We need a gripping unit that hangs on a slide in an assembly line, picks up a part, turns it to whatever angle the next station wants and lets it go: a servo-driven rotary gripper. The buyer runs its own lines and its own fitters do the repairs. They must be able to take the gripper off for repair without losing the part's seat, and find the zero angle again without measuring tools. We'd build about 200 a year.

The parts are blocks up to 0.5 kg, 34 to 38 mm wide, 40 mm high (minus 0.1 to 0.3) and 25 to 40 mm long. Grip with 113 N, and don't drop the part if the air fails while the slide accelerates at 2 g. The controller must know if the gripper is open or has missed. Turn 180° either way, half a turn in 0.2 s, with under 15 arcmin of play. The turning shaft must give 28.2 N m peak, as they may fit heavier tooling later. The slide has two M5 screws, 42 mm apart, pointing down. Looking forwards, the turning axis lies 50 mm below that face and 24.5 mm right of the left screw. The part sits at least 175 mm ahead of the screws. Ahead of the slide, 150 mm round the axis is free. Stay under 5.5 kg and 550 mm long. A fitter leaning on the front with 100 N mustn't damage it.

The line has a 400 V servo drive with M23 plugs, air at 6.3 bar (8 at worst) on 4 mm tubes, and an M8 sensor cable. The motor needs IP65. Expect 1.2 million grips a year, with greasing once a year at most. We have CNC mills and lathes, grinding, sheet metal, welding and 3D printing, plus outside firms for castings, mouldings, gears, springs, heat treatment and coatings.

The designer's answer:

**What the numbers ask for**

Gravity plus 2 g puts 0.5 × 3 × 9.81 = 14.7 N on the part. The heaviest cases are 28.2 N m at the shaft, 8 bar in the cylinder and 100 N pushed at the front end.

**1. Getting 28.2 N m out of a light motor**

- A direct-drive motor at 40 kPa of gap shear needs 28.2 / (2 × 40,000) = 0.35 litre of rotor. The 0.8 N m motor below has a rotor of 0.04 litre (Ø26 × 80 mm), so this one would be far larger and heavier on the slide. One 5:1 stage would need a 5.8 N m motor.
- I take a 0.8 N m motor and two 5:1 planetary stages. With the drive limited to 1.2 N m and 6000 rpm, the output is 1.2 × 25 × 0.94 = 28.2 N m at 240 rpm, or 1440°/s. Continuous torque is 18.8 N m.
- Motor windings, magnets and encoder are bought. A full turn of the tool is 25 motor turns, so the encoder counts turns and keeps its position without power.

**2. Two stages inside a 60 mm barrel**

- Both stages use module 0.5, with a sun of 24 teeth, planets of 36 and one common ring of 96, broached in one pull.
- At the second sun, 6 N m over three planets at 6 mm radius is 333 N a tooth. On 8.5 mm of face this bends the root at about 230 MPa. Case-hardened 16MnCr5 carries it (about 850 MPa, or 600 in the planets, whose teeth bend both ways), with the case only 0.1 mm deep so that these small teeth keep a tough core.
- Each output pin takes 28.2 / (3 × 0.015) = 627 N, 4.8 mm from the carrier. At Ø6 that is 142 MPa; the Ø5 shank used in the first stage would see 245. The output pins therefore have no step.
- Teeth are thinned by 0.012 mm. The play is 0.024 / 15 rad = 5.5 arcmin at the output stage, plus a fifth of that from the first: 6.6 arcmin.

**3. Carrying a long tool on a short gearbox**

- Two 6003 bearings stand 14.5 mm apart, preloaded through a ground spacer. The collar's pilot runs 9.5 mm into the mounting plate to gain this spread.
- With 100 N at the pads, 216 mm ahead of the rear bearing, the front one sees 100 × 216 / 14.5 = 1.5 kN, against a static rating of about 3.2 kN.
- The tool hub sits on a Ø14 shaft with a key. At 28.2 N m the key presses on the aluminium at about 130 MPa. An M6 clamp jaw takes out the key's play.

**4. The part's seat must survive a gripper change**

- A gripper in line with the shaft gives short, straight fingers, but the seat would have to hang on the gripper and leave with it.
- I run a bracket along the axis with the nest on its end, and lay the gripper on top, 32.5 mm off the axis. Two cranked fingers reach down to the part. The nest stays doweled when the gripper comes off.
- The price is leverage: the pads stand 63 mm ahead of the guide rails, and guide friction takes a large share of the force.
- The bracket's nose is 25 mm wide, which leaves 2.5 mm to each closed finger.

**5. Gripping, and holding on without air**

- A Ø25 piston gives 309 N at 6.3 bar. A wedge turns its 8 mm stroke into 6 mm at each jaw and keeps the jaws in step. Separate cylinders would not centre the part.
- On a 36 mm part, a light spring of 69 N would give (309 + 69) / 1.5 = 252 N without friction. With friction I estimate 135 N at a coefficient of 0.1 and 106 N at 0.15. The latter misses 113 N, so the closing spring is wound from 2.25 mm wire, with nine working coils and 7.3 N/mm. On a 34 mm part, where it has least left, it still pushes with 117 N, and the pads get (309 + 117) × 106 / 378 = 119 N.
- With the jaws fully open this spring takes 160 N of the 278 N that the air opens with. The other 118 N are left for the seals and jaws. Its wire swings between about 435 and 685 MPa, or ±125 MPa; shot-peened spring wire endures about ±400 MPa round a similar mean.
- On a 34 mm part the spring alone leaves an estimated 117 × 106 / 378 = 33 N. Holding 14.7 N on two pads then needs a friction of 0.22, so the pads are faced with nitrile rubber.
- The pads open to 43 mm and close to 31 mm.
- Two magnetic switches report "open" and "closed on nothing". A 34 mm part stops the piston at 6 mm, so the front switch stands far enough forward to come on only at 7 mm.

**6. Air and signals across the turn**

A rotary union and slip ring would add wearing seals and length. For ±180° I use a free 400 mm loop of two tubes and a cable, held by a clip on the plate and another under the bracket. It isn't drawn, and its bending life has to be tested. The switches plug into a junction block on the bracket. The motor's two M23 receptacles point backwards, away from the tool.

**Making it**

- **Housings, plate, hub, bracket, nest, fingers and gripper body:** 6061-T6, milled or turned from bar. At 200 a year, casting tools are not worthwhile. Pockets have cutter-sized corners, and the gripper's cylinder and rod bore are cut in one set-up.
- **Motor housing:** bored 0.08 mm under the stator and shrunk on. At 100 °C aluminium outgrows steel by about 0.045 mm, so 0.035 mm of the grip remains. Joint faces stay free of paint for earthing.
- **Gripper body:** hard anodised, because piston and rod run in it.
- **Suns, planets, pins and wedge:** 16MnCr5, case-hardened and ground.
- **Jaws and rails:** 42CrMo4 with hardened, ground guideways; threaded areas stay soft.
- **Barrel, carriers and output shaft:** 42CrMo4.
- **Bought:** bearings, seals, circlips, key, dowels, screws, switches, fittings, receptacles, encoder and frameless motor set.

**Assembly**

1. Build the output stage in its collar, slide it into the barrel and screw on the plate.
2. Grease, slide in the first stage, then close with the input flange, clamp hub and adapter.
3. Shrink the motor housing on the stator; fit rotor, front bearing, seal, rear housing, encoder, receptacles and cover.
4. Bolt on the motor, tighten the clamp through two side holes and plug them.
5. Slide hub and bracket on the keyed shaft. Draw up the end screw through the bracket's long bore, then tighten the hub clamp.
6. Build the greased gripper and bolt it on from below. Add nest, fingers, junction block and tubes.

**Repair on the line**

Unplug two switch leads and two tubes, take off each finger by its one screw, and undo two M5 from below. The gripper lifts off its centring sleeves. A 4 mm pin through plate and hub sets the zero angle.

**Check against the brief**

| Target | Verdict |
|---|---|
| 34 to 38 mm wide, 40 mm high, 25 to 40 mm long | Met: pads 31 to 43 mm, nest gap 40 mm, pads end 17 mm ahead of the rest face |
| 113 N grip | To be tested; 119 N estimated on a 34 mm part at a friction of 0.15 |
| 0.5 kg held at 2 g without air | To be tested, with oily parts |
| Open and missed signals | To be tested: the front switch must come on within the last 2 mm of the piston's stroke |
| ±180° | Met by drive limits; loop to be tested |
| Half turn in 0.2 s | About 0.145 s (180 / 1440, plus an estimated 0.02 s to accelerate); to be tested |
| Play under 15 arcmin | Under 12 estimated; to be tested |
| 28.2 N m peak | To be tested: it rests on an efficiency of 0.94 |
| Slide interface | Met: M5 threads 42 mm apart, axis 50 mm below their face and 24.5 mm right of the left one |
| 400 V drive, M23 plugs, 4 mm tubes, M8 cable | Met: 600 V winding, two M23 receptacles, two 4 mm elbows, one M8 plug |
| 8 bar at worst | To be tested; about 5 MPa in the cylinder's wall |
| Part 175 mm ahead | Met: 189 mm to the part's rear face, 201 mm to the pads |
| 150 mm free round the axis | Switch leads reach about 100 mm; the loop is to be tested |
| Under 5.5 kg | 4.4 kg estimated; to be weighed |
| Under 550 mm | Met: 495 mm |
| 100 N lean | To be tested |
| IP65 motor | Sealed at every joint; to be tested |
| Greasing once a year | 1.5 million grips estimated; to be tested |
| Gripper off, seat kept; zero found | Met: the nest stays on its dowels; the pin's play is 0.04 mm at 34 mm radius, about 4 arcmin |

Weak spots:

- The unit hangs on a 10 mm edge. A 100 N vertical push at the pads pulls each M5 with 100 × 201 / 5 / 2 = 2 kN. A class 8.8 screw stands 8.2 kN, but the buyer has yet to confirm class and preload.
- There is no brake, so the off-centre tool may drift with power off. This stays open: unless the buyer can allow it, the motor needs a holding brake.
- There is no hard stop, so a wrong zero could tear the loop and leave a live air tube lashing about. After each zeroing the drive must first go through its whole range slowly, with the air off and at a torque that turns the off-centre tool but that the loop can stall; this torque has to be found by test.
- If one jaw meets a part that cannot slide, its arm of the wedge takes the whole push, twice the usual load. The bending at the arm's root must be worked out for this at 8 bar before release.

design.py (build123d, millimetres) builds the pieces and their assembly, and ends with product, the parts list, where each made piece names the folder of its shop programs. Its other words: bodies: what moves as one, the first standing still; joins: how the copies of a body hold; joints: a tree, each at 0 in the pose drawn; stops: copies that meet at the end of a range; loops: pins that close a linkage; couples: gears, screws, belts and cables; springs: their two ends; cables: drawn only; order: each copy with the way it comes from, and how far; show: about six seconds of the product at work; stands: false if it is held, hung or bolted down; mounted: what a wall, door or bench holds; along: threaded on before the wire is fixed; planet: wheels on a carrier; carries: the load of its use; yearly: how many are made in a year; spec: the ratings, loads, sizes and flows of such a product; turn: leaves its place by turning; drives: what moves each axis; tools: tool points with their payload. Part 1 of 3:

FILE: design.py
"""Servo rotary gripping unit: servo motor, 25:1 planetary gearbox and pneumatic parallel gripper.

The turning axis runs along y, from the motor at the rear to the nest at the front.
Each piece is drawn as it lies in the unit, about an origin of its own.
"""
import math
from typing import NamedTuple

from build123d import *


FRONT, REAR, RIGHT, LEFT, UP, DOWN = (0, 1, 0), (0, -1, 0), (1, 0, 0), (-1, 0, 0), (0, 0, 1), (0, 0, -1)
PITCH = {2: 0.4, 2.5: 0.45, 3: 0.5, 4: 0.7, 5: 0.8, 6: 1, 8: 1.25}  # ISO metric coarse
CAP_HEAD = {2: 3.8, 2.5: 4.5, 3: 5.5, 4: 7, 5: 8.5, 6: 10}  # ISO 4762
HEX_KEY = {2: 1.5, 2.5: 2, 3: 2.5, 4: 3, 5: 4, 6: 5}
SUNK_HEAD = 2.24  # ISO 10642: head over thread diameter
DRILL_POINT = 0.3  # length of a 118 degree point over its diameter
LEAD = 0.3  # lead-in chamfer of small fits
PRESS = 0.02  # a pressed shaft is so much over its hole
SUN_PRESS = (0.02, 0.035)  # the two suns carry their torque by this alone
BEARING_SEAT = 0.01  # a located bearing's seat is so much under it (M7), a floating one's so much over (H7)
BEARING_GRIP = 0.006  # k5: a journal is so much over its bearing's bore
DOWEL_PLAY = 0.02  # the hole that slips over a dowel
PILOT_PLAY = 0.04  # a turned pilot is so much under its recess; more than j6 or h7 would leave
SLIDE_PLAY = 0.04  # each side of the wedge's arm and of a jaw's lug
GUIDE_PLAY = 0.015  # each side of a ground guide
BOND = 0.03  # a glue line
# All screws and plugs go in with medium-strength thread locker, but for the earth screw and the switches' set screws
# Gearbox: filled for life with 10 g of synthetic EP gear grease, NLGI 0, which the sealed bearings at both ends keep in; the needles are packed with it
# Gripper: EP grease with PTFE, NLGI 2, on guides and wedge, renewed through the guides' open ends every 1.5 million grips; pneumatic grease on bores and O-rings
# All ball bearings are greased and sealed on both sides (2RS); the two at the output and the small pilot bearing have C3 clearance
# Earth: the joint faces of both motor housings, the connector base and the receptacles, and their screws' seats, are free of paint and meet metal to metal;
# from the earth pin to the flange and to each hood, 10 A find under 0.1 ohm


class Holes(NamedTuple):
    """Like holes in one face. kind: drill, tap, ream or flat (square bottom). way: out of the face."""
    kind: str
    d: float
    depth: float
    places: list
    way: tuple
    through: bool = False
    counterbore: tuple = None  # diameter, depth
    countersink: float = 0  # diameter at the face, 90 degrees
    core: float = 0  # depth of the core hole, where it goes on beyond the thread

    @property
    def drill_d(self):
        return {"tap": round(self.d - PITCH.get(self.d, 0), 2), "ream": round(self.d - 0.2, 1)}.get(self.kind, self.d)

    @property
    def drill_depth(self):
        beyond = {"tap": 1.6 * PITCH.get(self.d, 0), "ream": 0.6}.get(self.kind, 0)
        return self.core or self.depth + (0 if self.through else beyond)

    @property
    def mouth(self):
        return self.countersink or (self.d + 2 * LEAD if self.kind == "ream" else 0)


class Step(NamedTuple):
    """One diameter of a turned piece from y0 to y1, with 45 degree chamfers c0 and c1 at these ends."""
    d: float
    y0: float
    y1: float
    c0: float = 0
    c1: float = 0


def mirrored(x, y, z):
    """Four places, to both sides of the axis in x and z."""
    return [(sx * x, y, sz * z) for sx, sz in ((1, 1), (-1, 1), (-1, -1), (1, -1))]


def circled(d, y, count, start):
    """Places on a circle round the axis, from the angle start, which rises from x to z."""
    turns = [math.radians(start + 360 * k / count) for k in range(count)]
    return [(d / 2 * math.cos(a), y, d / 2 * math.sin(a)) for a in turns]


# Motor housing; y = 0 is the flange face. Flange: 40 j6 pilot, four holes on 63, shaft 9 x 20
MOTOR_W = 54
MOTOR_FLAT = 17.5  # half the flat between two flutes
FLUTE_R = 4
FLANGE_T = 8.5
FLANGE_R = 5
HOUSING_L = 126.5
MOTOR_PILOT_D, MOTOR_PILOT_L, MOTOR_PCD = 40, 2.5, 63
STATOR_D, STATOR_BORE, STACK_L, STACK_Y = 48, 27, 80, -28
HOUSING_D = STATOR_D - 0.08  # shrunk onto the stack at 160 C; half of this grip is left at 100 C
FRONT_BEARING_Y = -16.5
SEAL_SEAT_Y = -4.8
B6001, B6000, B6902, B685, B6003 = (12, 28, 8), (10, 26, 8), (15, 28, 7), (5, 11, 5), (17, 35, 10)  # bore, outside, width
SEAL = (12, 30, 7)  # DIN 3760
BORE_CLIP_GROOVE, BORE_CLIP_T = 29.4, 1.2  # DIN 472 28 x 1.2
COLLAR_CLIP_GROOVE, COLLAR_CLIP_T = 37, 1.5  # DIN 472 35 x 1.5
SHAFT_CLIP_GROOVE, SHAFT_CLIP_T = {12: 11.5, 15: 14.3}, 1  # DIN 471
CLIP_PLAY = 0.1
FRONT_CLIP_Y = FRONT_BEARING_Y + B6001[2]
MOTOR_PILOT = [Step(MOTOR_PILOT_D - PILOT_PLAY, 0, MOTOR_PILOT_L, 0, 0.5)]
HOUSING_BORE = [Step(HOUSING_D, -HOUSING_L, STACK_Y, 0.8), Step(45, STACK_Y, -20), Step(23, -20, FRONT_BEARING_Y),
                Step(B6001[1] - BEARING_SEAT, FRONT_BEARING_Y, SEAL_SEAT_Y, 0, LEAD), Step(SEAL[1], SEAL_SEAT_Y, MOTOR_PILOT_L, 0, 0.5)]
HOUSING_GROOVE = Step(BORE_CLIP_GROOVE, FRONT_CLIP_Y, FRONT_CLIP_Y + BORE_CLIP_T + CLIP_PLAY)
TIE_X, TIE_Z = 14.6, 24.1
FLANGE_HOLES = Holes("drill", 4.5, FLANGE_T, circled(MOTOR_PCD, 0, 4, 45), FRONT, through=True)
TIE_TAPS = Holes("tap", 3, 9.5, mirrored(TIE_X, -HOUSING_L, TIE_Z), REAR)
LABEL_W, LABEL_L, LABEL_R, LABEL_T, LABEL_Y = 31, 73, 2, 0.3, -51
LABEL_RECESS = (32.5, 76, 2.5)  # width, length, corner radius

# Rear housing; y = 0 is its joint with the housing
REAR_L = 52
EAR_T = 8
RIDGE_X, RIDGE_FOOT, SLOPE_END = 11, 22.5, 21
REAR_SPIGOT_L = 5
CORD, CORD_DEPTH, CORD_GROOVE = 1.5, 1.25, 2  # O-rings and their grooves
REAR_BEARING_Y, WAVE_H = -6.5, 1.4  # the wave washer is 3.2 high when free, and gives 40 N at this height
ENCODER_ROOM_D, ENCODER_SEAT = 46, -15
REAR_SPIGOT = [Step(HOUSING_D - 2 * PILOT_PLAY, 0, REAR_SPIGOT_L, 0, 0.5)]
REAR_GROOVE = Step(HOUSING_D - 2 * CORD_DEPTH, 1, 1 + CORD_GROOVE)
REAR_BORE = [Step(ENCODER_ROOM_D, -REAR_L, ENCODER_SEAT, 0.6), Step(16, ENCODER_SEAT, REAR_BEARING_Y - WAVE_H),
             Step(B6000[1] + BEARING_SEAT, REAR_BEARING_Y - WAVE_H, REAR_SPIGOT_L, 0, 0.5)]
TIE_HOLES = Holes("drill", 3.4, EAR_T, mirrored(TIE_X, 0, TIE_Z), FRONT, through=True)
TIE_SEATS = Holes("flat", 5.8, 0.3, mirrored(TIE_X, -EAR_T, TIE_Z), REAR)
HEAD_ROOM_L, HEAD_ROOM_Z = 6, 19.5  # notches behind the housing screws
COVER_SCREW_X, COVER_SCREW_Z = 23.5, 14.5
COVER_TAPS = Holes("tap", 2.5, 5.5, mirrored(COVER_SCREW_X, -REAR_L, COVER_SCREW_Z), REAR)
LEAD_HOLE = Holes("drill", 5.5, REAR_SPIGOT_L - ENCODER_SEAT, [(17.5, REAR_SPIGOT_L, -5.5)], FRONT, through=True)
LINER_BORE = 4.5  # the sleeving that lines this hole
ENCODER_PCD = 40.8
ENCODER_TAPS = Holes("tap", 2.5, 6.5, circled(ENCODER_PCD, ENCODER_SEAT, 2, 90), REAR)
EARTH_TAP = Holes("tap", 3, 6.2, [(8, ENCODER_SEAT, -16.5)], REAR)  # its face is kept free of paint
TAG_T, LOCK_WASHER = 0.6, (3.1, 6.2, 0.8)  # DIN 127 B
SOCKET_Y, SOCKET_Z = -19, 15  # where the two receptacles stand
WINDOW_W, WINDOW_H, WINDOW_FLOOR = 9, 27, 18
BASE_SCREW_Y, BASE_SCREW_Z = 9.5, 12.5  # their counterbores lie under the receptacles' flanges, outside the O-rings
BASE_TAPS = Holes("tap", 2.5, 4.7, [(MOTOR_W / 2, SOCKET_Y + sy * BASE_SCREW_Y, sz * BASE_SCREW_Z) for sy in (1, -1) for sz in (1, -1)], RIGHT)

# Rear cover; y = 0 is its joint face
COVER_T = 3.5
BOSS_D, BOSS_END, BOSS_R = 48, -9.5, 2.5
COVER_SPIGOT = [Step(ENCODER_ROOM_D - PILOT_PLAY, 0, 4.5, 0, 0.5)]
COVER_GROOVE = Step(ENCODER_ROOM_D - 2 * CORD_DEPTH, 1, 1 + CORD_GROOVE)
COVER_HOLLOW = [Step(40, -7, 4.5)]
COVER_HOLES = Holes("drill", 2.9, COVER_T, mirrored(COVER_SCREW_X, 0, COVER_SCREW_Z), FRONT, through=True)

# Connector base; x = 0 is its face on the motor. M23 receptacle flanges: 25 square, holes 19.8 apart
BASE_T, BASE_W, BASE_H = 11, 26, 55
LIP_L, LIP_Z, LIP_TIP = 5, MOTOR_FLAT + 0.2, 1  # two lips with 45 degree backs straddle the housing
SOCKET_FLANGE, SOCKET_FLANGE_T, SOCKET_HOLE_PITCH = 25, 3.5, 19.8
BASE_POCKET_H, GASKET_BAND, GASKET_T, GASKET_RECESS = 29, 2.3, 1.5, 1.2
BASE_POCKETS = ((BASE_POCKET_H + 2 * GASKET_BAND + 0.4, WINDOW_W + 2 * GASKET_BAND + 0.4, GASKET_RECESS), (BASE_POCKET_H, WINDOW_W, 7))  # height, width, depth
BASE_HOLES = Holes("drill", 2.9, BASE_T, [(BASE_T, sy * BASE_SCREW_Y, sz * BASE_SCREW_Z) for sy in (1, -1) for sz in (1, -1)], RIGHT, True, (5.3, 5))
BUSH_D, BUSH_BORE, BUSH_L, BUSH_PLAY = 11, 9.4, 7.5, 0.2  # each lies between its port's floor and its receptacle
BASE_PORTS = Holes("flat", BUSH_D + BUSH_PLAY, BUSH_L + BUSH_PLAY, [(BASE_T, 0, sz * SOCKET_Z) for sz in (1, -1)], RIGHT)
FOOT_RING = 11  # bore of the O-ring in each flange, which seals inside the base's screws
SOCKET_HOLES = [(sy * SOCKET_HOLE_PITCH / 2, sz * SOCKET_HOLE_PITCH / 2) for sy in (1, -1) for sz in (1, -1)]
SOCKET_TAPS = Holes("tap", 2.5, 5.3, [(BASE_T, y, sz * SOCKET_Z + z) for sz in (1, -1) for y, z in SOCKET_HOLES], RIGHT)
SOCKET_AXIS = 22  # the mouth's axis over the flange's seat
SIGNAL_REACH, POWER_REACH = 26.5, 38  # from the stem to the threaded sleeve
SLEEVE_L, SLEEVE_THREAD_L, SLEEVE_D = 14.5, 9.5, 23  # M23 x 1
PIN_Y, PIN_ROOT = -6, 10  # the contacts stand in the insert's floor
SIGNAL_PINS = Holes("drill", 1, PIN_ROOT, circled(10, PIN_Y, 10, 18), REAR, through=True)
POWER_PINS = Holes("drill", 2, PIN_ROOT, circled(10, PIN_Y, 6, 30), REAR, through=True)
HOOD_SEAM = ((56, 16), (33, 2), (27, -5), (13, -7), (7, -15))  # x and y
HOOD_SCREW = (31, 5, 6.5)  # x, y of the seat, z

# Motor shaft and rotor; y = 0 at the flange face
MOTOR_SHAFT_D, MOTOR_SHAFT_L = 9, 20
ROTOR_SEAT_D, ROTOR_CORE_D, MAGNET_T, BAND_T, POLES, MAGNET_ARC, MAGNET_STAGGER = 14, 20.6, 2.5, 0.2, 6, 52, 6
STACK_END = STACK_Y - STACK_L
ENCODER_Y = -HOUSING_L + ENCODER_SEAT
REAR_JOURNAL_Y = -HOUSING_L + REAR_BEARING_Y
ENCODER_STUB_D, SHAFT_END = 8, ENCODER_Y - 7
MOTOR_SHAFT = [Step(ENCODER_STUB_D - 0.02, SHAFT_END, REAR_JOURNAL_Y - 1, LEAD), Step(B6000[0] + BEARING_GRIP, REAR_JOURNAL_Y - 1, REAR_JOURNAL_Y + B6000[2], 0.5),
               Step(12.5, REAR_JOURNAL_Y + B6000[2], STACK_END - 1), Step(ROTOR_SEAT_D - BOND, STACK_END - 1, STACK_Y, 0.4), Step(16, STACK_Y, FRONT_BEARING_Y),
               Step(B6001[0] + BEARING_GRIP, FRONT_BEARING_Y, 3.5, 0, 0.9), Step(MOTOR_SHAFT_D, 3.5, MOTOR_SHAFT_L, 0, 0.5)]
MOTOR_SHAFT_GROOVE = Step(SHAFT_CLIP_GROOVE[12], FRONT_CLIP_Y, FRONT_CLIP_Y + SHAFT_CLIP_T + CLIP_PLAY)
CENTRE_D, CENTRE_ANGLE = 3.2, 60  # for the grinder's centre
ENCODER_SHAFT_TAP = Holes("tap", 3, 8, [(0, SHAFT_END, 0)], REAR)
ROTOR_CORE = [Step(ROTOR_CORE_D, -STACK_L, 0, LEAD, LEAD)]
ROTOR_CORE_BORE = [Step(ROTOR_SEAT_D, -STACK_L, 0, 0.5, 0.5)]
SLOTS, TOOTH_W, YOKE_D, SHOE_D, SLOT_GAP = 9, 4.4, 41, 29.4, 1.8
COIL_T, COIL_IN, COIL_OUT, LINER = 2.7, 15, 19.6, 0.25
LEAD_RING_Y, LEAD_RING_T = STACK_END - LINER - COIL_T, 4
ENCODER_D, ENCODER_NECK, ENCODER_L, ENCODER_FOOT_T, ENCODER_HUB_L = 36, 10, 27, 0.3, 12
GIMBAL_D, GIMBAL_BORE, GIMBAL_Y, GIMBAL_LEG_W = 28, 21, -4, 5  # the encoder's spring foot
ENCODER_BOARD_Y, ENCODER_PLUG_X = -18, 9

# Gears: module 0.5, 20 degrees, two stages of 1 + 96 / 24
MODULE, SUN_TEETH, PLANET_TEETH, PLANETS = 0.5, 24, 36, 3
RING_TEETH = SUN_TEETH + 2 * PLANET_TEETH
STAGE_RATIO = 1 + RING_TEETH / SUN_TEETH
THINNING = 0.012  # off each tooth: 7 arcmin at the output, and under 12 with the needles' play
GEAR_CASE = 0.2 * MODULE  # carburised so deep, which leaves each tooth a tough core
PIN_CIRCLE = MODULE * (SUN_TEETH + PLANET_TEETH)
SUN_D, PLANET_D, RING_TIP_D = MODULE * (SUN_TEETH + 2), MODULE * (PLANET_TEETH + 2), MODULE * (RING_TEETH - 1.6)
PLANET_W, WASHER_T, PLANET_PLAY = 8.5, 0.5, 0.1
NEEDLE, NEEDLE_D, NEEDLES, CUP_WALL = (6, 10, 8), 1.5, 12, 0.5  # HK0608
CARRIER_D, CARRIER_T, OUTPUT_CARRIER_T = 40, 5, 7.5
PIN_RACE_L = PLANET_W + 2 * WASHER_T + PLANET_PLAY
PIN_SHANK_D, PIN_HEAD_T = 5, 1
PLANET = [Step(PLANET_D, 0, PLANET_W, LEAD, LEAD)]
PLANET_BORE = [Step(NEEDLE[1] - PRESS, 0, PLANET_W, LEAD, LEAD)]
PLANET_PIN = [Step(9, -PIN_RACE_L - PIN_HEAD_T, -PIN_RACE_L), Step(NEEDLE[0], -PIN_RACE_L, 0), Step(PIN_SHANK_D + PRESS, 0, CARRIER_T - 0.2, 0, LEAD)]
PIN_HOLES = Holes("ream", PIN_SHANK_D, CARRIER_T, circled(PIN_CIRCLE, 0, PLANETS, 90), REAR, through=True, countersink=PIN_SHANK_D + 0.4)
# The second stage's pins carry five times the load: they have no step, and are pressed in until they are flush with the carrier's front face
OUTPUT_PIN = [PLANET_PIN[0], Step(NEEDLE[0], -PIN_RACE_L, OUTPUT_CARRIER_T, 0, LEAD)]
OUTPUT_PIN_HOLES = Holes("ream", NEEDLE[0] - 0.025, OUTPUT_CARRIER_T, PIN_HOLES.places, REAR, through=True, countersink=NEEDLE[0] + 0.4)
STAGE_1_Y, STAGE_2_Y = 44.5, 61  # the carriers' faces, from the motor flange
SUN_1_Y, SUN_1_BORE_D, SUN_2_SHANK_D = 33.2, 6, 10
END_PLAY = 0.5  # between a sun's teeth and the carrier ahead
SUN_2_W = STAGE_2_Y - STAGE_1_Y - CARRIER_T - END_PLAY
SUN_1_W = STAGE_1_Y - SUN_1_Y - END_PLAY
SUN_1 = [Step(SUN_D, 0, SUN_1_W, LEAD, LEAD)]
SUN_1_BORE = [Step(SUN_1_BORE_D, 0, SUN_1_W, LEAD, LEAD)]
PILOT_SLIP, PILOT_SEAT = 0.012, 0.005  # the second sun's journal slides into its bearing (f6), which is a light press in the output shaft (K6)
SUN_2 = [Step(SUN_2_SHANK_D + SUN_PRESS[1], -CARRIER_T, 0, 0.4), Step(SUN_D, 0, SUN_2_W, 0, LEAD), Step(6.5, SUN_2_W, SUN_2_W + END_PLAY),
         Step(B685[0] - PILOT_SLIP, SUN_2_W + END_PLAY, SUN_2_W + END_PLAY + B685[2], 0, LEAD)]
CARRIER = [Step(CARRIER_D, 0, CARRIER_T, LEAD, LEAD)]
CARRIER_BORE = [Step(SUN_2_SHANK_D, 0, CARRIER_T, 0, LEAD)]

# Adapter; y = 0 is its face on the motor
GEARBOX_D = 60
ADAPTER_L, ADAPTER_R = 24, 4
INPUT_PILOT_D, INPUT_PILOT_L, ADAPTER_PCD = 32, 4.5, 42
CLAMP_SCREW_Y, CLAMP_SCREW_Z = 11.5, 8.2
ADAPTER_BORE = [Step(MOTOR_PILOT_D, 0, 3, 0.5), Step(INPUT_PILOT_D, 3, ADAPTER_L, 0, 0.5)]
MOTOR_TAPS = Holes("tap", 4, 9, circled(MOTOR_PCD, 0, 4, 45), REAR)
ADAPTER_HOLES = Holes("drill", 4.5, ADAPTER_L, circled(ADAPTER_PCD, 0, 4, 45), REAR, True, (7.5, 7.5))
ACCESS_TAPS = Holes("tap", 8, 9.9, [(GEARBOX_D / 2, CLAMP_SCREW_Y, sz * CLAMP_SCREW_Z) for sz in (1, -1)], RIGHT, core=21)  # a key reaches the clamp screws
DOWEL_PCD, DOWEL_ANGLE, DOWEL_DEPTH = 55, 22.5, 5.5  # in the barrel's wall
ADAPTER_DOWELS = Holes("ream", 2.5 - PRESS, DOWEL_DEPTH, circled(DOWEL_PCD, ADAPTER_L, 1, DOWEL_ANGLE + 90) + circled(ADAPTER_PCD, ADAPTER_L, 1, DOWEL_ANGLE + 180), FRONT)  # clock barrel and input flange

# Input flange; y = 0 is the barrel's rear end
BARREL_SEAT_D, INPUT_L, INPUT_BEARING_Y = 50, 9, -1
INPUT_FLANGE = [Step(INPUT_PILOT_D - PILOT_PLAY, -INPUT_PILOT_L, 0, 0.5), Step(BARREL_SEAT_D - PILOT_PLAY, 0, INPUT_L, 0, 0.5)]
INPUT_FLOAT = 0.15  # each way: the motor's front bearing locates the shaft, so the input bearing slides in its seat
INPUT_SHOULDER_Y, INPUT_CLIP_Y = INPUT_BEARING_Y + B6902[2] + INPUT_FLOAT, INPUT_BEARING_Y - INPUT_FLOAT - BORE_CLIP_T
INPUT_BORE = [Step(B6902[1] + BEARING_SEAT, -INPUT_PILOT_L, INPUT_SHOULDER_Y, 0.5), Step(24, INPUT_SHOULDER_Y, INPUT_L)]
INPUT_GROOVE = Step(BORE_CLIP_GROOVE, INPUT_CLIP_Y, INPUT_CLIP_Y + BORE_CLIP_T + CLIP_PLAY)
INPUT_DOWEL = Holes("ream", 2.5 + DOWEL_PLAY, DOWEL_DEPTH, circled(ADAPTER_PCD, 0, 1, 180 + DOWEL_ANGLE), REAR)
INPUT_TAPS = Holes("tap", 4, INPUT_L, circled(ADAPTER_PCD, 0, 4, 45), REAR, through=True)
RADIAL_SCREW_Y = 5
RADIAL_WAYS = (RIGHT, UP, LEFT, DOWN)
INPUT_RADIAL_TAPS = [Holes("tap", 4, 6.5, [(x * BARREL_SEAT_D / 2, RADIAL_SCREW_Y, z * BARREL_SEAT_D / 2)], (x, y, z)) for x, y, z in RADIAL_WAYS]

# Clamp hub; y = 0 at the motor flange
HUB_SHOULDER_Y = ADAPTER_L + INPUT_BEARING_Y
CLAMP_D, CLAMP_Y, CLAMP_L, CLAMP_SLIT, CLAMP_SLIT_END, CLAMP_SEAT_X, CLAMP_SEAT_D = 26, 6, 11, 1, 21, 4, 6
SUN_PIN_END = SUN_1_Y + SUN_1_W - 0.3  # the sun sits on a pin ahead of the bearing; a pip on the pin keeps the first carrier from drifting back
CLAMP_HUB = [Step(CLAMP_D, CLAMP_Y, CLAMP_Y + CLAMP_L, LEAD, LEAD), Step(17.5, CLAMP_Y + CLAMP_L, HUB_SHOULDER_Y), Step(B6902[0] + BEARING_GRIP, HUB_SHOULDER_Y, SUN_1_Y, 0, 0.4),
             Step(SUN_1_BORE_D + SUN_PRESS[0], SUN_1_Y, SUN_PIN_END, 0, LEAD), Step(3, SUN_PIN_END, STAGE_1_Y - 2 * INPUT_FLOAT)]
CLAMP_PLAY = 0.025  # F7, over the motor's standard shaft
CLAMP_BORE = [Step(MOTOR_SHAFT_D + CLAMP_PLAY, CLAMP_Y, 22, 0.5)]
CLAMP_GROOVE = Step(SHAFT_CLIP_GROOVE[15], HUB_SHOULDER_Y + B6902[2], HUB_SHOULDER_Y + B6902[2] + SHAFT_CLIP_T + CLIP_PLAY)
CLAMP_SEATS = Holes("flat", CLAMP_SEAT_D, CLAMP_D / 2 - CLAMP_SEAT_X, [(CLAMP_D / 2, CLAMP_SCREW_Y, sz * CLAMP_SCREW_Z) for sz in (1, -1)], RIGHT)
CLAMP_HOLES = Holes("flat", 3.4, CLAMP_SEAT_X, [(CLAMP_SEAT_X, CLAMP_SCREW_Y, sz * CLAMP_SCREW_Z) for sz in (1, -1)], RIGHT)
CLAMP_TAPS = Holes("tap", 3, 11.5, [(0, CLAMP_SCREW_Y, sz * CLAMP_SCREW_Z) for sz in (1, -1)], RIGHT, through=True)

# Ring barrel; y = 0 is its rear end
BARREL_L, COLLAR_L = 48, 12
COLLAR_SPIGOT_L = 9
RING_Y0, RING_Y1 = INPUT_L + 0.5, BARREL_L - COLLAR_SPIGOT_L - 0.5
BARREL = [Step(GEARBOX_D, 0, BARREL_L, LEAD, LEAD)]
BARREL_BORE = [Step(BARREL_SEAT_D, 0, RING_Y0, 0.5), Step(RING_TIP_D, RING_Y0, RING_Y1, 0.8, 0.8), Step(BARREL_SEAT_D, RING_Y1, BARREL_L, 0, 0.5)]
RADIAL_HOLES = [Holes("drill", 4.3, (GEARBOX_D - BARREL_SEAT_D) / 2 + 0.2, [(x * GEARBOX_D / 2, RADIAL_SCREW_Y, z * GEARBOX_D / 2)], (x, y, z), True, None, 9.2)
                for x, y, z in RADIAL_WAYS]
RADIAL_SCREW_SINK = 0.1
BARREL_DOWELS = Holes("ream", 2.5 - PRESS, DOWEL_DEPTH, circled(DOWEL_PCD, BARREL_L, 2, DOWEL_ANGLE), FRONT)
BARREL_REAR_DOWEL = Holes("ream", 2.5 + DOWEL_PLAY, DOWEL_DEPTH, circled(DOWEL_PCD, 0, 1, DOWEL_ANGLE + 90), REAR)
BARREL_TAPS = Holes("tap", 3, 7.5, circled(DOWEL_PCD, BARREL_L, 4, 0), FRONT)  # four screws through plate and collar carry barrel and motor

# Output collar; y = 0 is its joint with the barrel. Output face: 40 h7 pilot, four M5 on 52
COLLAR_Y = ADAPTER_L + BARREL_L
PLATE_Y = COLLAR_Y + COLLAR_L
OUTPUT_PILOT_D, OUTPUT_PILOT_L, OUTPUT_PCD = 40, 9.5, 52  # the pilot reaches into the plate, to spread the bearings
# Two 6003 stand back to back on two circlips. The shaft's end screw draws their inner rings onto a spacer, which is ground to suit for 150 N of preload
MAIN_BEARING_Y = STAGE_2_Y + OUTPUT_CARRIER_T + 0.5  # from the motor flange
NOSE_END = PLATE_Y + OUTPUT_PILOT_L
NOSE_BEARING_Y, SPACER_Y = NOSE_END - B6003[2], MAIN_BEARING_Y + B6003[2]
ABUTMENT_D = 21  # of the spacer and the shaft's shoulder, which bear on these inner rings; the hub's boss is 1 larger
SPACER = [Step(ABUTMENT_D, 0, NOSE_BEARING_Y - SPACER_Y, LEAD, LEAD)]
SPACER_BORE = [Step(B6003[0] + 0.2, 0, SPACER[0].y1, LEAD, LEAD)]
COLLAR = [Step(BARREL_SEAT_D - PILOT_PLAY, -COLLAR_SPIGOT_L, 0, 0.5), Step(GEARBOX_D, 0, COLLAR_L, LEAD, LEAD),
          Step(OUTPUT_PILOT_D - PILOT_PLAY, COLLAR_L, COLLAR_L + OUTPUT_PILOT_L, 0, 0.5)]
COLLAR_BORE = [Step(CARRIER_D + 2, -COLLAR_SPIGOT_L, MAIN_BEARING_Y - COLLAR_Y, 0.5), Step(B6003[1] - PRESS, MAIN_BEARING_Y - COLLAR_Y, NOSE_END - COLLAR_Y, 0.5, 0.5)]
COLLAR_GROOVES = [Step(COLLAR_CLIP_GROOVE, y - COLLAR_Y, y - COLLAR_Y + COLLAR_CLIP_T + CLIP_PLAY) for y in (SPACER_Y - CLIP_PLAY, NOSE_BEARING_Y - COLLAR_CLIP_T)]
COLLAR_TAPS = Holes("tap", 5, 8.5, circled(OUTPUT_PCD, COLLAR_L, 4, 45), FRONT)
COLLAR_HOLES = Holes("drill", 3.3, COLLAR_L, circled(DOWEL_PCD, 0, 4, 0), REAR, through=True)
COLLAR_DOWELS = Holes("ream", 2.5 + DOWEL_PLAY, DOWEL_DEPTH, circled(DOWEL_PCD, 0, 2, DOWEL_ANGLE), REAR)

# Output shaft with the second carrier; y = 0 is the carrier's face. Shaft 14 h7, key DIN 6885 5 x 5 x 22
OUTPUT_D, SHOULDER_Y, OUTPUT_END = 14, NOSE_END - 0.5, PLATE_Y + 35
KEY_W, KEY_L, KEY_DEPTH, KEYWAY_DEPTH, KEY_Y = 5, 22, 3, 2.3, OUTPUT_END - 13
OUTPUT_SHAFT = [Step(CARRIER_D, 0, OUTPUT_CARRIER_T, LEAD), Step(ABUTMENT_D, OUTPUT_CARRIER_T, MAIN_BEARING_Y - STAGE_2_Y),
                Step(B6003[0] + BEARING_GRIP, MAIN_BEARING_Y - STAGE_2_Y, SHOULDER_Y - STAGE_2_Y, 0, LEAD), Step(OUTPUT_D - 0.015, SHOULDER_Y - STAGE_2_Y, OUTPUT_END - STAGE_2_Y, 0, 0.5)]
OUTPUT_BORE = [Step(B685[1] - PILOT_SEAT, 0, B685[2], LEAD), Step(8.5, B685[2], B685[2] + 1)]
OUTPUT_TAP = Holes("tap", 5, 12, [(0, OUTPUT_END - STAGE_2_Y, 0)], FRONT)

# Mounting plate; y = 0 is its face on the gearbox
PLATE_LEFT, PLATE_RIGHT, PLATE_H, PLATE_T = -34, 51, 100, 10
PLATE_BORE = [Step(OUTPUT_PILOT_D, 0, PLATE_T, 0.5)]
PLATE_HOLES = Holes("drill", 5.5, PLATE_T, circled(OUTPUT_PCD, PLATE_T, 4, 45), FRONT, True, (9.5, 5.2))
BARREL_BOLT_HOLES = Holes("drill", 3.4, PLATE_T, circled(DOWEL_PCD, PLATE_T, 4, 0), FRONT, True, (6, 3.2))
ZERO_X, ZERO_Z = 34, 2  # a 4 mm pin through the plate into the hub holds the tool at 0 while the encoder is set
PLATE_ZERO = Holes("ream", 4 + DOWEL_PLAY, PLATE_T, [(ZERO_X, 0, ZERO_Z)], REAR, through=True)
CLIP_D, CLIP_W, CLIP_T, CLIP_BEND, CLIP_GAP, CLIP_HOLE, CLIP_REACH, CLIP_END = 8, 10, 1.2, 1, 0.2, 4.4, 12, 17  # nylon P-clip for the host's two tubes and cable
PLATE_CLIP_TAP = Holes("tap", 4, 6.6, [(32, PLATE_T, -42)], FRONT)
AXIS_H = PLATE_H / 2
HANGER_X, HANGER_PITCH = -24.5, 42
PLATE_TAPS = Holes("tap", 5, 12, [(HANGER_X + k * HANGER_PITCH, PLATE_T / 2, PLATE_H / 2) for k in (0, 1)], UP, countersink=6)

# Hub; y = 0 is its rear face
HUB_Y, HUB_T, HUB_W, HUB_LOW, HUB_R = 97, 16, 76, -28, 14
BEAM_H = 35
HUB_BOSS = [Step(ABUTMENT_D + 1, NOSE_END - HUB_Y, 0)]
HUB_BORE = [Step(OUTPUT_D, NOSE_END - HUB_Y, HUB_T, LEAD)]
# Two slits free a jaw between them, which carries none of the bracket's screws; the clamp screw presses it onto the shaft
HUB_SLIT, HUB_CLAMP_Z, HUB_CLAMP_SEAT, HUB_RELIEF_END = 2, -18, 13, 3
HUB_SCREWS = [(sx * 33, z) for sx in (1, -1) for z in (11, -7)]
HUB_DOWEL_X, HUB_DOWEL_Z = 20, 11  # above the bore, where the clamp does not move
HUB_HOLES = Holes("drill", 4.5, HUB_T, [(x, 0, z) for x, z in HUB_SCREWS], REAR, True, (7.5, 5))
HUB_DOWELS = Holes("ream", 4 - PRESS, 7, [(sx * HUB_DOWEL_X, HUB_T, HUB_DOWEL_Z) for sx in (1, -1)], FRONT)
HUB_ZERO = Holes("ream", 4 + DOWEL_PLAY, 7, [(ZERO_X, 0, ZERO_Z)], REAR)
HUB_CLAMP_HOLE = Holes("flat", 6.6, HUB_W / 2, [(HUB_W / 2, HUB_T / 2, HUB_CLAMP_Z)], RIGHT, False, (11, HUB_W / 2 - HUB_CLAMP_SEAT))
HUB_CLAMP_TAP = Holes("tap", 6, 14, [(0, HUB_T / 2, HUB_CLAMP_Z)], RIGHT)

# Gripper; its stations are measured from the motor flange, its heights from its own axis
GRIPPER_W, GRIPPER_H, GRIPPER_CHAMFER = 50, 30, 1.2
GRIPPER_Z = (BEAM_H + GRIPPER_H) / 2
CAP_L, BODY_L, RAIL_L = 31, 43, 23
BODY_Y = 161
RAIL_Y = BODY_Y + BODY_L
JAW_STROKE, PISTON_STROKE = 6, 8
WEDGE_SLOPE = JAW_STROKE / PISTON_STROKE
BORE_D, BORE_L, ROD_D = 25, 25, 8
AIR_BAR = 6.3

# Gripper body; y = 0 is its joint with the cap
TONGUE_W, TONGUE_L, TONGUE_CHAMFER, GUIDE_H, NECK_H = 45, 8, 1.2, 19, 15
BODY_END = BODY_L + TONGUE_L
WEDGE_ROOM_H, WEDGE_ROOMS = 9, ((34, 39.5), (15, 35))  # width and floor of both steps
MOUTH_D, MOUTH_L, RAMP_D, RAMP_ANGLE = 26, 7.5, 25.8, 30  # the piston's O-ring passes the closing duct untouched, and then a ramp
BODY_BORE = [Step(MOUTH_D, 0, MOUTH_L, 0.6), Step(BORE_D, MOUTH_L, BORE_L), Step(ROD_D, BORE_L, WEDGE_ROOMS[1][1])]
RAMP_END = MOUTH_L + (RAMP_D - BORE_D) / 2 / math.tan(math.radians(RAMP_ANGLE))
ROD_GROOVE = Step(ROD_D + 2 * CORD_DEPTH, 27, 27 + CORD_GROOVE)  # the hard-anodised bore ahead of it guides the wedge's rod
CAP_SCREW_X = 20.5
CAP_TAPS = Holes("tap", 4, 10.7, [(sx * CAP_SCREW_X, 0, 0) for sx in (1, -1)], REAR)
CLOSE_PORT, OPEN_PORT = (6, 10.3), (37, 0)  # y and z; M5 air ports
GALLERY_X = -10.7
PORT_TAPS = Holes("tap", 5, 4.8, [(-GRIPPER_W / 2, y, z) for y, z in (CLOSE_PORT, OPEN_PORT)], LEFT)
CLOSE_DUCT = Holes("drill", 2, 18.5, PORT_TAPS.places[:1], LEFT)
OPEN_DUCT = Holes("drill", 2, GRIPPER_W / 2 + GALLERY_X, PORT_TAPS.places[1:], LEFT)
GALLERY = Holes("drill", 3, OPEN_PORT[0] + 0.5 - BORE_L, [(GALLERY_X, BORE_L, 0)], REAR)
MOUNT_X, MOUNT_Y, CENTRING = 16.5, 22, (8, 5.3, 4)  # centring sleeve: outside, bore, length
MOUNT_TAPS = Holes("tap", 5, 9.3, [(sx * MOUNT_X, MOUNT_Y, -GRIPPER_H / 2) for sx in (1, -1)], DOWN)
BODY_SEATS = Holes("flat", CENTRING[0] + DOWEL_PLAY, CENTRING[2] / 2 + 0.1, MOUNT_TAPS.places, DOWN, countersink=CENTRING[0] + 2 * LEAD)
RAIL_SCREW_X, RAIL_SCREW_Y, RAIL_DOWEL_X, RAIL_DOWEL_Y = 20, 4.8, 5, 5.6
RAIL_TAPS = [Holes("tap", 2.5, 6.3, [(sx * RAIL_SCREW_X, BODY_L + RAIL_SCREW_Y, sz * GUIDE_H / 2) for sx in (1, -1)], (0, 0, sz)) for sz in (1, -1)]
TONGUE_DOWELS = [Holes("ream", 2.5 - PRESS, 3.2, [(sx * RAIL_DOWEL_X, BODY_L + RAIL_DOWEL_Y, sz * GUIDE_H / 2) for sx in (1, -1)], (0, 0, sz)) for sz in (1, -1)]  # blind: the dowels stop in them
HOLDER_Z, HOLDER_SCREWS = -5.5, (16, 28)
HOLDER_TAPS = Holes("tap", 3, 5.8, [(GRIPPER_W / 2, y, HOLDER_Z) for y in HOLDER_SCREWS], RIGHT)

# Spring cap; y = 0 is its joint with the body
CAP_SPIGOT_L, SPRING_SEAT = 4, -26
CAP_SPIGOT = [Step(MOUTH_D - PILOT_PLAY, 0, CAP_SPIGOT_L, 0, 0.4)]
CAP_GROOVE = Step(MOUTH_D - 2 * CORD_DEPTH, 0.8, 0.8 + CORD_GROOVE)
CAP_POCKET = [Step(19, SPRING_SEAT, CAP_SPIGOT_L, 0, LEAD)]
CAP_HOLES = Holes("drill", 4.5, CAP_L, [(sx * CAP_SCREW_X, -CAP_L, 0) for sx in (1, -1)], REAR, True, (10, 4.5))

# Piston and spring; y = 0 is the piston's skirt, which stops on the cap
PISTON_Y = BODY_Y + CAP_SPIGOT_L
PISTON_L, ROD_SEAT, PISTON_RECESS, PISTON_SCREW_SEAT = BORE_L - CAP_SPIGOT_L - PISTON_STROKE, 9.5, 3, 7
PISTON_MAGNET = (20, 10, 5)
PISTON_FACE = PISTON_L - 0.5
PISTON = [Step(22, 0, 4), Step(BORE_D - 0.08, 4, PISTON_FACE, 0, LEAD), Step(PISTON_MAGNET[1] - 0.1, PISTON_FACE, PISTON_L)]
PISTON_BORE = [Step(18.5, 0, PISTON_RECESS), Step(6.5, PISTON_RECESS, PISTON_SCREW_SEAT), Step(3.4, PISTON_SCREW_SEAT, ROD_SEAT), Step(ROD_D - 0.02, ROD_SEAT, PISTON_L, 0, 0.2)]
PISTON_GROOVE = Step(BORE_D - 2 * CORD_DEPTH, 5.3, 5.3 + CORD_GROOVE)
SKIRT_HOLES = [Holes("drill", 1.5, 2, [(x * PISTON[0].d / 2, 1.7, 0)], (x, 0, 0), through=True) for x in (1, -1)]  # let the air in behind the piston
MAGNET_POCKET = (PISTON_MAGNET[0] + 0.1, PISTON_MAGNET[1] - 0.1, PISTON_FACE - PISTON_MAGNET[2])  # outside, inside, floor
SEALING_RING_T = 0.5
SPRING_WIRE, SPRING_D, SPRING_COILS, SPRING_FREE = 2.25, 18, 9, 55  # working coils, and one more at each end, closed and ground; shot-peened
SPRING_L = CAP_SPIGOT_L + PISTON_RECESS - SPRING_SEAT

# Wedge and jaws; y = 0 is the end of the body's tongue
JAW_Y = BODY_Y + BODY_END
WEDGE_T, ARM_X, ARM_W, ARM_TIP, STEM_W, STEM_END, CROTCH_Y = 6, 12, 5, 6, 10, -15, -10  # ARM_X and ARM_W: along x, at y = 0
WEDGE_R = 2.2
ROOT_R = 0.5  # in the corners of the hardened jaw and wedge; the rails stay clear of it
ROD = [Step(ROD_D - 0.04, PISTON_Y + ROD_SEAT - JAW_Y, STEM_END - ROOT_R, 0.6)]  # in one piece with the wedge: it takes the side load when one pad touches first
WEDGE_TAP = Holes("tap", 3, 8, [(0, ROD[0].y0, 0)], REAR)
JAW_IN, JAW_OUT, LUG_IN, LUG_OUT, LUG_END, NECK_END = JAW_STROKE + 0.5, GRIPPER_W / 2, 11, 21, 28, RAIL_L - TONGUE_L - 0.2
# Each jaw has a long runner of L section, which passes the other jaw and slides in one rail: the right jaw's in the lower, the left jaw's in the upper
JAW_TAIL, JAW_REAR, CORE_H, RAIL_IN = -15, 0.3, 6.8, 4  # the runner's far end; the grooved core's rear face and height; the rail's inner face
GUIDE_Y0, GUIDE_Y1, LEDGE_Y, LEDGE_Z = 2, 11.5, 4.3, 6.5  # both walls of the guideway, and the ledge that the runner's rib hooks behind
RUNNER_CHAMFER = 0.3  # clears what the wheel leaves in the guideway's corners
FINGER_SCREW_Y = 23
JAW_TAP = Holes("tap", 5, LUG_OUT - LUG_IN, [(LUG_OUT, FINGER_SCREW_Y, 0)], RIGHT, through=True)

# Guide rail and wedge cover; y = 0 is the rail's rear end
RAIL_GAP, RAIL_SEAT_R = 0.1, 2  # between the rails, and round the tongue; corners of the tongue's seat
RAIL_HOLES = Holes("drill", 2.9, (GRIPPER_H - GUIDE_H) / 2, [(sx * RAIL_SCREW_X, RAIL_SCREW_Y, GRIPPER_H / 2) for sx in (1, -1)], UP, True, (5, 2.8))
RAIL_DOWELS = Holes("ream", 2.5 + DOWEL_PLAY, (GRIPPER_H - GUIDE_H) / 2, [(sx * RAIL_DOWEL_X, RAIL_DOWEL_Y, GRIPPER_H / 2) for sx in (1, -1)], UP, through=True)
LID_W, LID_H, LID_R, LID_T, LID_SCREW_Z = 9, 29, 2, 2, 11.3
LID_TAP = Holes("tap", 2, 4.7, [(0, RAIL_L, LID_SCREW_Z)], FRONT)
LID_HOLES = Holes("drill", 2.2, LID_T, [(0, LID_T, sz * LID_SCREW_Z) for sz in (1, -1)], FRONT, True, None, 2 * SUNK_HEAD)

# Bracket; y = 0 is its face on the hub
BRACKET_Y = HUB_Y + HUB_T
NEST_Y = 257
WING_T, ROOT_W, TAPER_END, BEAM_END, NOSE_W, BRACKET_R = 12.5, 53, 57, 114, 25, 3.2
BRACKET_L = NEST_Y - BRACKET_Y
BRACKET_POCKETS, POCKET_W, POCKET_DEPTH, POCKET_R = ((18, 40), (85, 108)), 38, 27, 5.5
BRACKET_TAPS = Holes("tap", 4, WING_T, [(x, 0, z) for x, z in HUB_SCREWS], REAR, through=True)
BRACKET_DOWELS = Holes("ream", 4 + DOWEL_PLAY, 7, [(sx * HUB_DOWEL_X, 0, HUB_DOWEL_Z) for sx in (1, -1)], REAR)
SHAFT_ROOM = Holes("flat", 20, 7, [(0, 0, 0)], REAR)
END_SCREW_HOLE = Holes("drill", 5.5, BRACKET_POCKETS[0][0], [(0, 0, 0)], REAR, through=True)  # into the first pocket, whose wall takes the head of the shaft's end screw
DRIVER_HOLE = Holes("drill", 9, BRACKET_L - BRACKET_POCKETS[0][1], [(0, BRACKET_L, 0)], FRONT, through=True)  # this screw and its driver come in here, before the nest goes on
BRACKET_CLIP_TAP = Holes("tap", 4, 6.6, [(-8, 46, -BEAM_H / 2)], DOWN)
MOUNT_SEAT_Z = BEAM_H / 2 - 8
MOUNT_HOLES = Holes("drill", 5.5, BEAM_H, [(sx * MOUNT_X, BODY_Y + MOUNT_Y - BRACKET_Y, -BEAM_H / 2) for sx in (1, -1)], DOWN, True, (9.5, BEAM_H / 2 + MOUNT_SEAT_Z))
CENTRING_SEATS = BODY_SEATS._replace(places=[(x, y, BEAM_H / 2) for x, y, z in MOUNT_HOLES.places], way=UP)
NEST_SCREW_Z, NEST_DOWEL_X = 9, 8
NOSE_TAPS = Holes("tap", 5, 11.5, [(0, BRACKET_L, sz * NEST_SCREW_Z) for sz in (1, -1)], FRONT)
NOSE_DOWELS = Holes("ream", 4 - PRESS, 7, [(sx * NEST_DOWEL_X, BRACKET_L, 0) for sx in (1, -1)], FRONT)
JUNCTION, JUNCTION_Y, JUNCTION_Z, JUNCTION_SCREW_Y, JUNCTION_PORT_Z = (12, 26, 28), 183, -2, 9.5, 7  # M8 junction block
JUNCTION_TAPS = Holes("tap", 3, 5, [(GRIPPER_W / 2, JUNCTION_Y - BRACKET_Y + sy * JUNCTION_SCREW_Y, JUNCTION_Z) for sy in (1, -1)], RIGHT)

# Nest; y = 0 is its rear face
NEST_LEFT, NEST_RIGHT, NEST_H, NEST_L, NEST_FACE = -30, 24.5, 48, 33, 21
NEST_GAP, LIP_LEAD, LIP_ANGLE = 40, 3.5, 30  # between the lips; length and angle of their lead-in
NOTCH_X, NOTCH_Y = 15.5, 27
CHANNEL_X, CHANNEL_H, CHANNEL_R = 14.5, 27, 3.2
NEST_HOLES = Holes("drill", 5.5, NEST_FACE, [(0, NEST_FACE, sz * NEST_SCREW_Z) for sz in (1, -1)], FRONT, True, (9.5, 6))
NEST_DOWELS = Holes("ream", 4 + DOWEL_PLAY, 7, [(sx * NEST_DOWEL_X, 0, 0) for sx in (1, -1)], REAR)

# Fingers and pads; y = 0 is the finger's heel, x and z from the turning axis
FINGER_Y, FINGER_L, FINGER_OUT, FINGER_TOP, FINGER_H, FINGER_CHAMFER, FINGER_R = 228, 69, 31, 44.5, 26, 3, 3.2
POST_L, FORK_L, ARM_IN, TIP_IN, TIP_Y = 13, 9, 24, 27.5, 51
FORK_LEAD = 0.6
FORK_LOW = 2 * GRIPPER_Z - FINGER_TOP
PAD_Y, PAD_Z = 62, -3
PAD_SPIGOT_D, PAD_L = 6, 5
FACING_D, FACING_T = 9, 1  # nitrile, 80 Shore A: with it the spring alone holds the payload
PAD = [Step(PAD_SPIGOT_D - 0.05, -1, 0, LEAD), Step(10, 0, PAD_L, 0, 0.5)]
PAD_TAP = Holes("tap", 3, PAD_L + 1, [(0, -1, 0)], REAR, through=True)


def finger_holes(side):
    """The screw into the jaw, and the pad's screw and seat, as drilled from the inner face."""
    inward = (-side, 0, 0)
    return (Holes("drill", 5.5, FINGER_OUT - LUG_OUT, [(side * LUG_OUT, JAW_Y + FINGER_SCREW_Y - FINGER_Y, GRIPPER_Z)], inward, through=True),
            Holes("drill", 3.4, FINGER_OUT - TIP_IN, [(side * TIP_IN, PAD_Y, PAD_Z)], inward, True, (PAD_SPIGOT_D, 1.2)))


# Switch holder; x = 0 is its face on the gripper, y = 0 its rear end
HOLDER = (10, 33, 18)
HOLDER_STEP, HOLDER_R = (12, -1), 1.6  # y and z of the corner that is cut away for the front switch's lead
SWITCH_D, SWITCH_L, SWITCH_X, SWITCH_Z, SET_SCREWS = 4, 24, 3, 5, (3.5, 22)
SWITCH_HOLES = Holes("drill", SWITCH_D + 0.1, HOLDER[1], [(SWITCH_X, HOLDER[1], sz * SWITCH_Z) for sz in (1, -1)], FRONT, through=True)
HOLDER_HOLES = Holes("drill", 3.4, HOLDER[0], [(HOLDER[0], y, 0) for y in HOLDER_SCREWS], RIGHT, True, (6, 3))
SET_TAPS = Holes("tap", 3, HOLDER[0] - SWITCH_X - 1.2, [(HOLDER[0], y, sz * SWITCH_Z) for y, sz in zip(SET_SCREWS, (1, -1))], RIGHT, through=True)
# A switch senses 5 behind its tip, and is on while the magnet is within about 11 of there: so one is on for the first 2 of the stroke, the other for the last 1, as a 34 mm part stops the piston 2 short.
SWITCH_SENSES, SWITCH_REACH, OPEN_ON, CLOSED_ON = SWITCH_L - 5, 11, 2, 1
MAGNET_Y = PISTON_Y + PISTON_FACE - PISTON_MAGNET[2] / 2
SWITCH_TAILS = (MAGNET_Y + OPEN_ON - SWITCH_REACH - SWITCH_SENSES, MAGNET_Y + PISTON_STROKE - CLOSED_ON + SWITCH_REACH - SWITCH_SENSES)  # each can be slid 4 either way

# Air fittings and tubes
ELBOW_D, ELBOW_HEX, ELBOW_HEX_H, ELBOW_AXIS, ELBOW_REACH, ELBOW_THREAD, TUBE_STOP = 9, 7.5, 6, 12.5, 18, 3.5, 4
TUBE_D, TUBE_BORE, TUBE_GRIP = 4, 2.5, 0.2
CLOSE_ELBOW_TILT, OPEN_ELBOW_TILT = 12, 2
STUB_END, BEND_START, BEND_R, BEND_ANGLE, BEND_ROLL, TAIL_L = 38, 24, 8, 120, 7, 29
MARKER_D, MARKER_L, MARKERS, END_RING = 8, 7.5, 3, (5.5, 2.5)
LEAD_D, SLEEVE_TAG = 3, (4.6, 24)


def across(y):
    """A sketch plane across the axis at y: its x is x, its y is z, and it extrudes toward the rear."""
    return Plane.XZ.offset(-y)


def contour(steps, inside=False):
    """The (diameter, y) corners of turned steps, with their chamfers."""
    grow, points = (2 if inside else -2), []
    for d, y0, y1, c0, c1 in steps:
        points += [(d + grow * c0, y0), (d, y0 + c0)] if c0 else [(d, y0)]
        points += [(d, y1 - c1), (d + grow * c1, y1)] if c1 else [(d, y1)]
    return points


def half_section(points):
    with BuildSketch(mode=Mode.PRIVATE) as sketch:
        Polygon(*[(d / 2, y) for d, y in points], align=None)
    return sketch.sketch


def turned(steps):
    """Adds a round body."""
    revolve(half_section([(0, steps[0].y0), *contour(steps), (0, steps[-1].y1)]), Axis.Y)


def bored(steps):
    """Takes out a stepped bore."""
    revolve(half_section([(0, steps[0].y0), *contour(steps, inside=True), (0, steps[-1].y1)]), Axis.Y, mode=Mode.SUBTRACT)


def grooved(groove, to_d):
    """Takes out a groove from its floor to the diameter to_d."""
    revolve(half_section([(groove.d, groove.y0), (to_d, groove.y0), (to_d, groove.y1), (groove.d, groove.y1)]), Axis.Y, mode=Mode.SUBTRACT)


def facing(place, way):
    """The place of something whose own y points along way."""
    turn = {FRONT: (0, 0, 0), REAR: (0, 0, 180), RIGHT: (0, 0, -90), LEFT: (0, 0, 90), UP: (90, 0, 0), DOWN: (-90, 0, 0)}
    return Location(place, turn[way])


def drilled(*sets):
    """Takes out sets of holes."""
    for holes in sets:
        if holes.counterbore:
            wide, deep = holes.counterbore
            points = [(wide, 0), (wide, -deep), (holes.d, -deep)]
        else:
            points = [(holes.mouth, 0), (holes.d, (holes.d - holes.mouth) / 2)] if holes.mouth else [(holes.d, 0)]
        points.append((holes.d, -holes.depth))
        if holes.through or holes.kind == "flat":
            points.append((0, -holes.depth))
        else:
            if holes.drill_d < holes.d:
                points += [(holes.drill_d, -holes.depth), (holes.drill_d, -holes.drill_depth)]
            points.append((0, -holes.drill_depth - DRILL_POINT * holes.drill_d))
        tool = Solid.revolve(half_section([(0, 0), *points]).face(), 360, Axis.Y)
        with Locations(*[facing(place, holes.way) for place in holes.places]):
            add(tool, mode=Mode.SUBTRACT)


def block(x0, x1, y0, y1, z0, z1, mode=Mode.ADD):
    """Adds or takes out a box between these faces."""
    with Locations(((x0 + x1) / 2, (y0 + y1) / 2, (z0 + z1) / 2)):
        Box(abs(x1 - x0), abs(y1 - y0), abs(z1 - z0), mode=mode)


def flank(teeth, r, extra):
    """Half the angle that an involute tooth fills at the radius r; extra thickens it at the pitch circle."""
    pitch_r, involute = MODULE * teeth / 2, lambda a: math.tan(a) - a
    base_r = pitch_r * math.cos(math.radians(20))
    return (math.pi * MODULE / 2 + extra) / (2 * pitch_r) + involute(math.radians(20)) - involute(math.acos(min(base_r / r, 1)))


def tooth_corners(teeth, root_d, tip_d, extra, start):
    """For each tooth, three points up one flank and three down the other."""
    radii = (root_d / 2, MODULE * teeth / 2, tip_d / 2)
    polar = [(r, -flank(teeth, r, extra)) for r in radii] + [(r, flank(teeth, r, extra)) for r in radii[::-1]]
    middles = [2 * math.pi * (k + start) / teeth for k in range(teeth)]
    return [[(r * math.cos(middle + a), r * math.sin(middle + a)) for r, a in polar] for middle in middles]


def toothed(corners, root_d=None):
    """root_d: the gaps are rounded down to this circle."""
    with BuildSketch(mode=Mode.PRIVATE) as sketch:
        with BuildLine():
            for tooth, after in zip(corners, corners[1:] + corners[:1]):
                ThreePointArc(*tooth[:3])
                Line(tooth[2], tooth[3])
                ThreePointArc(*tooth[3:])
                if root_d:
                    ThreePointArc(tooth[5], (Vector(tooth[5]) + Vector(after[0])).normalized() * root_d / 2, after[0])
                else:
                    Line(tooth[5], after[0])
        make_face()
    return sketch.sketch


def hobbed(teeth, y0, y1):
    """Takes the tooth gaps out of a blank; one tooth points along x."""
    tip_d = MODULE * (teeth + 2)
    gaps = Sketch([Face(Wire.make_circle(tip_d), [toothed(tooth_corners(teeth, MODULE * (teeth - 1.8), tip_d + 0.1, -THINNING, 0), MODULE * (teeth - 2.5)).wire()])])
    extrude(across(y1) * gaps, y1 - y0, dir=REAR, mode=Mode.SUBTRACT)


RING_BROACH = tooth_corners(RING_TEETH, RING_TIP_D - 0.1, MODULE * (RING_TEETH + 2.5), THINNING, 0.5)


def fluted_outline():
    with BuildSketch(mode=Mode.PRIVATE) as sketch:
        Rectangle(MOTOR_W, 2 * MOTOR_FLAT)
        Rectangle(2 * MOTOR_FLAT, MOTOR_W)
        fillet([v for v in sketch.vertices() if max(abs(v.X), abs(v.Y)) < MOTOR_W / 2 - 1], FLUTE_R)
    return sketch.sketch


RIDGED_CORNER = [(MOTOR_W / 2, MOTOR_FLAT), (SLOPE_END, MOTOR_FLAT), (RIDGE_X, RIDGE_FOOT), (RIDGE_X, MOTOR_W / 2)]


def ridged_outline():
    upper = RIDGED_CORNER + [(-x, z) for x, z in RIDGED_CORNER[::-1]]
    with BuildSketch(mode=Mode.PRIVATE) as sketch:
        Polygon(*upper, *[(-x, -z) for x, z in upper], align=None)
    return sketch.sketch


def hub_outline():
    with BuildSketch(mode=Mode.PRIVATE) as sketch:
        with Locations((0, HUB_LOW)):
            Rectangle(HUB_W, BEAM_H / 2 - HUB_LOW, align=(Align.CENTER, Align.MIN))
        fillet(sketch.vertices().group_by(Axis.Y)[0], HUB_R)
    return sketch.sketch


def gripper_outline():
    with BuildSketch(mode=Mode.PRIVATE) as sketch:
        Rectangle(GRIPPER_W, GRIPPER_H)
        chamfer(sketch.vertices(), GRIPPER_CHAMFER)
    return sketch.sketch


# ---------------------------------------------------------------- motor

def make_motor_housing():
    with BuildPart() as housing:
        extrude(across(0) * fluted_outline(), HOUSING_L, dir=REAR)
        with BuildSketch(across(0)):
            RectangleRounded(MOTOR_W, MOTOR_W, FLANGE_R)
        extrude(amount=FLANGE_T)
        turned(MOTOR_PILOT)
        bored(HOUSING_BORE)
        grooved(HOUSING_GROOVE, B6001[1] - 1)
        with BuildSketch(Plane.XY.offset(MOTOR_W / 2)):
            with Locations((0, LABEL_Y)):
                RectangleRounded(*LABEL_RECESS)
        extrude(amount=-LABEL_T, mode=Mode.SUBTRACT)
        drilled(FLANGE_HOLES, TIE_TAPS)
    return housing.part


def make_rating_label():
    with BuildPart() as label:
        with BuildSketch():
            RectangleRounded(LABEL_W, LABEL_L, LABEL_R)
        extrude(amount=LABEL_T)
    return label.part


def make_rear_housing():
    with BuildPart() as housing:
        extrude(across(0) * fluted_outline(), EAR_T, dir=REAR)
        extrude(across(-EAR_T) * ridged_outline(), REAR_L - EAR_T, dir=REAR)
        for x, y, z in mirrored(1, 0, 1):
            block(x * RIDGE_X, x * MOTOR_W / 2, -EAR_T - HEAD_ROOM_L, -EAR_T, z * HEAD_ROOM_Z, z * MOTOR_W / 2, Mode.SUBTRACT)
        turned(REAR_SPIGOT)
        grooved(REAR_GROOVE, STATOR_D)
        bored(REAR_BORE)
        with BuildSketch(Plane.YZ.offset(MOTOR_W / 2)):
            with Locations((SOCKET_Y, 0)):
                SlotOverall(WINDOW_H, WINDOW_W, rotation=90)
        extrude(amount=WINDOW_FLOOR - MOTOR_W / 2, mode=Mode.SUBTRACT)
        drilled(TIE_HOLES, TIE_SEATS, COVER_TAPS, LEAD_HOLE, ENCODER_TAPS, EARTH_TAP, BASE_TAPS)
    return housing.part


def make_rear_cover():
    with BuildPart() as cover:
        extrude(across(0) * ridged_outline(), COVER_T, dir=REAR)
        turned([Step(BOSS_D, BOSS_END, -COVER_T)])
        fillet(cover.edges().group_by(Axis.Y)[0], BOSS_R)
        turned(COVER_SPIGOT)
        grooved(COVER_GROOVE, ENCODER_ROOM_D)
        bored(COVER_HOLLOW)
        drilled(COVER_HOLES)
    return cover.part


def make_connector_base():
    with BuildPart() as base:
        block(0, BASE_T, -BASE_W / 2, BASE_W / 2, -BASE_H / 2, BASE_H / 2)
        with BuildSketch(across(0)):
            Polygon((0, LIP_Z), (0, LIP_Z + LIP_TIP + LIP_L), (-LIP_L, LIP_Z + LIP_TIP), (-LIP_L, LIP_Z), align=None)
            mirror(about=Plane.XZ)
        extrude(amount=BASE_W / 2, both=True)
        for high, wide, depth in BASE_POCKETS:
            with BuildSketch(Plane.YZ):
                SlotOverall(high, wide, rotation=90)
            extrude(amount=depth, mode=Mode.SUBTRACT)
        drilled(BASE_HOLES, BASE_PORTS, SOCKET_TAPS)
    return base.part


def gasket_outline():
    with BuildSketch(mode=Mode.PRIVATE) as sketch:
        SlotOverall(BASE_POCKET_H + 2 * GASKET_BAND, WINDOW_W + 2 * GASKET_BAND)
        SlotOverall(BASE_POCKET_H, WINDOW_W, mode=Mode.SUBTRACT)
    return sketch.sketch


def make_base_gasket():
    with BuildPart() as gasket:
        extrude(gasket_outline(), GASKET_T)
    return gasket.part
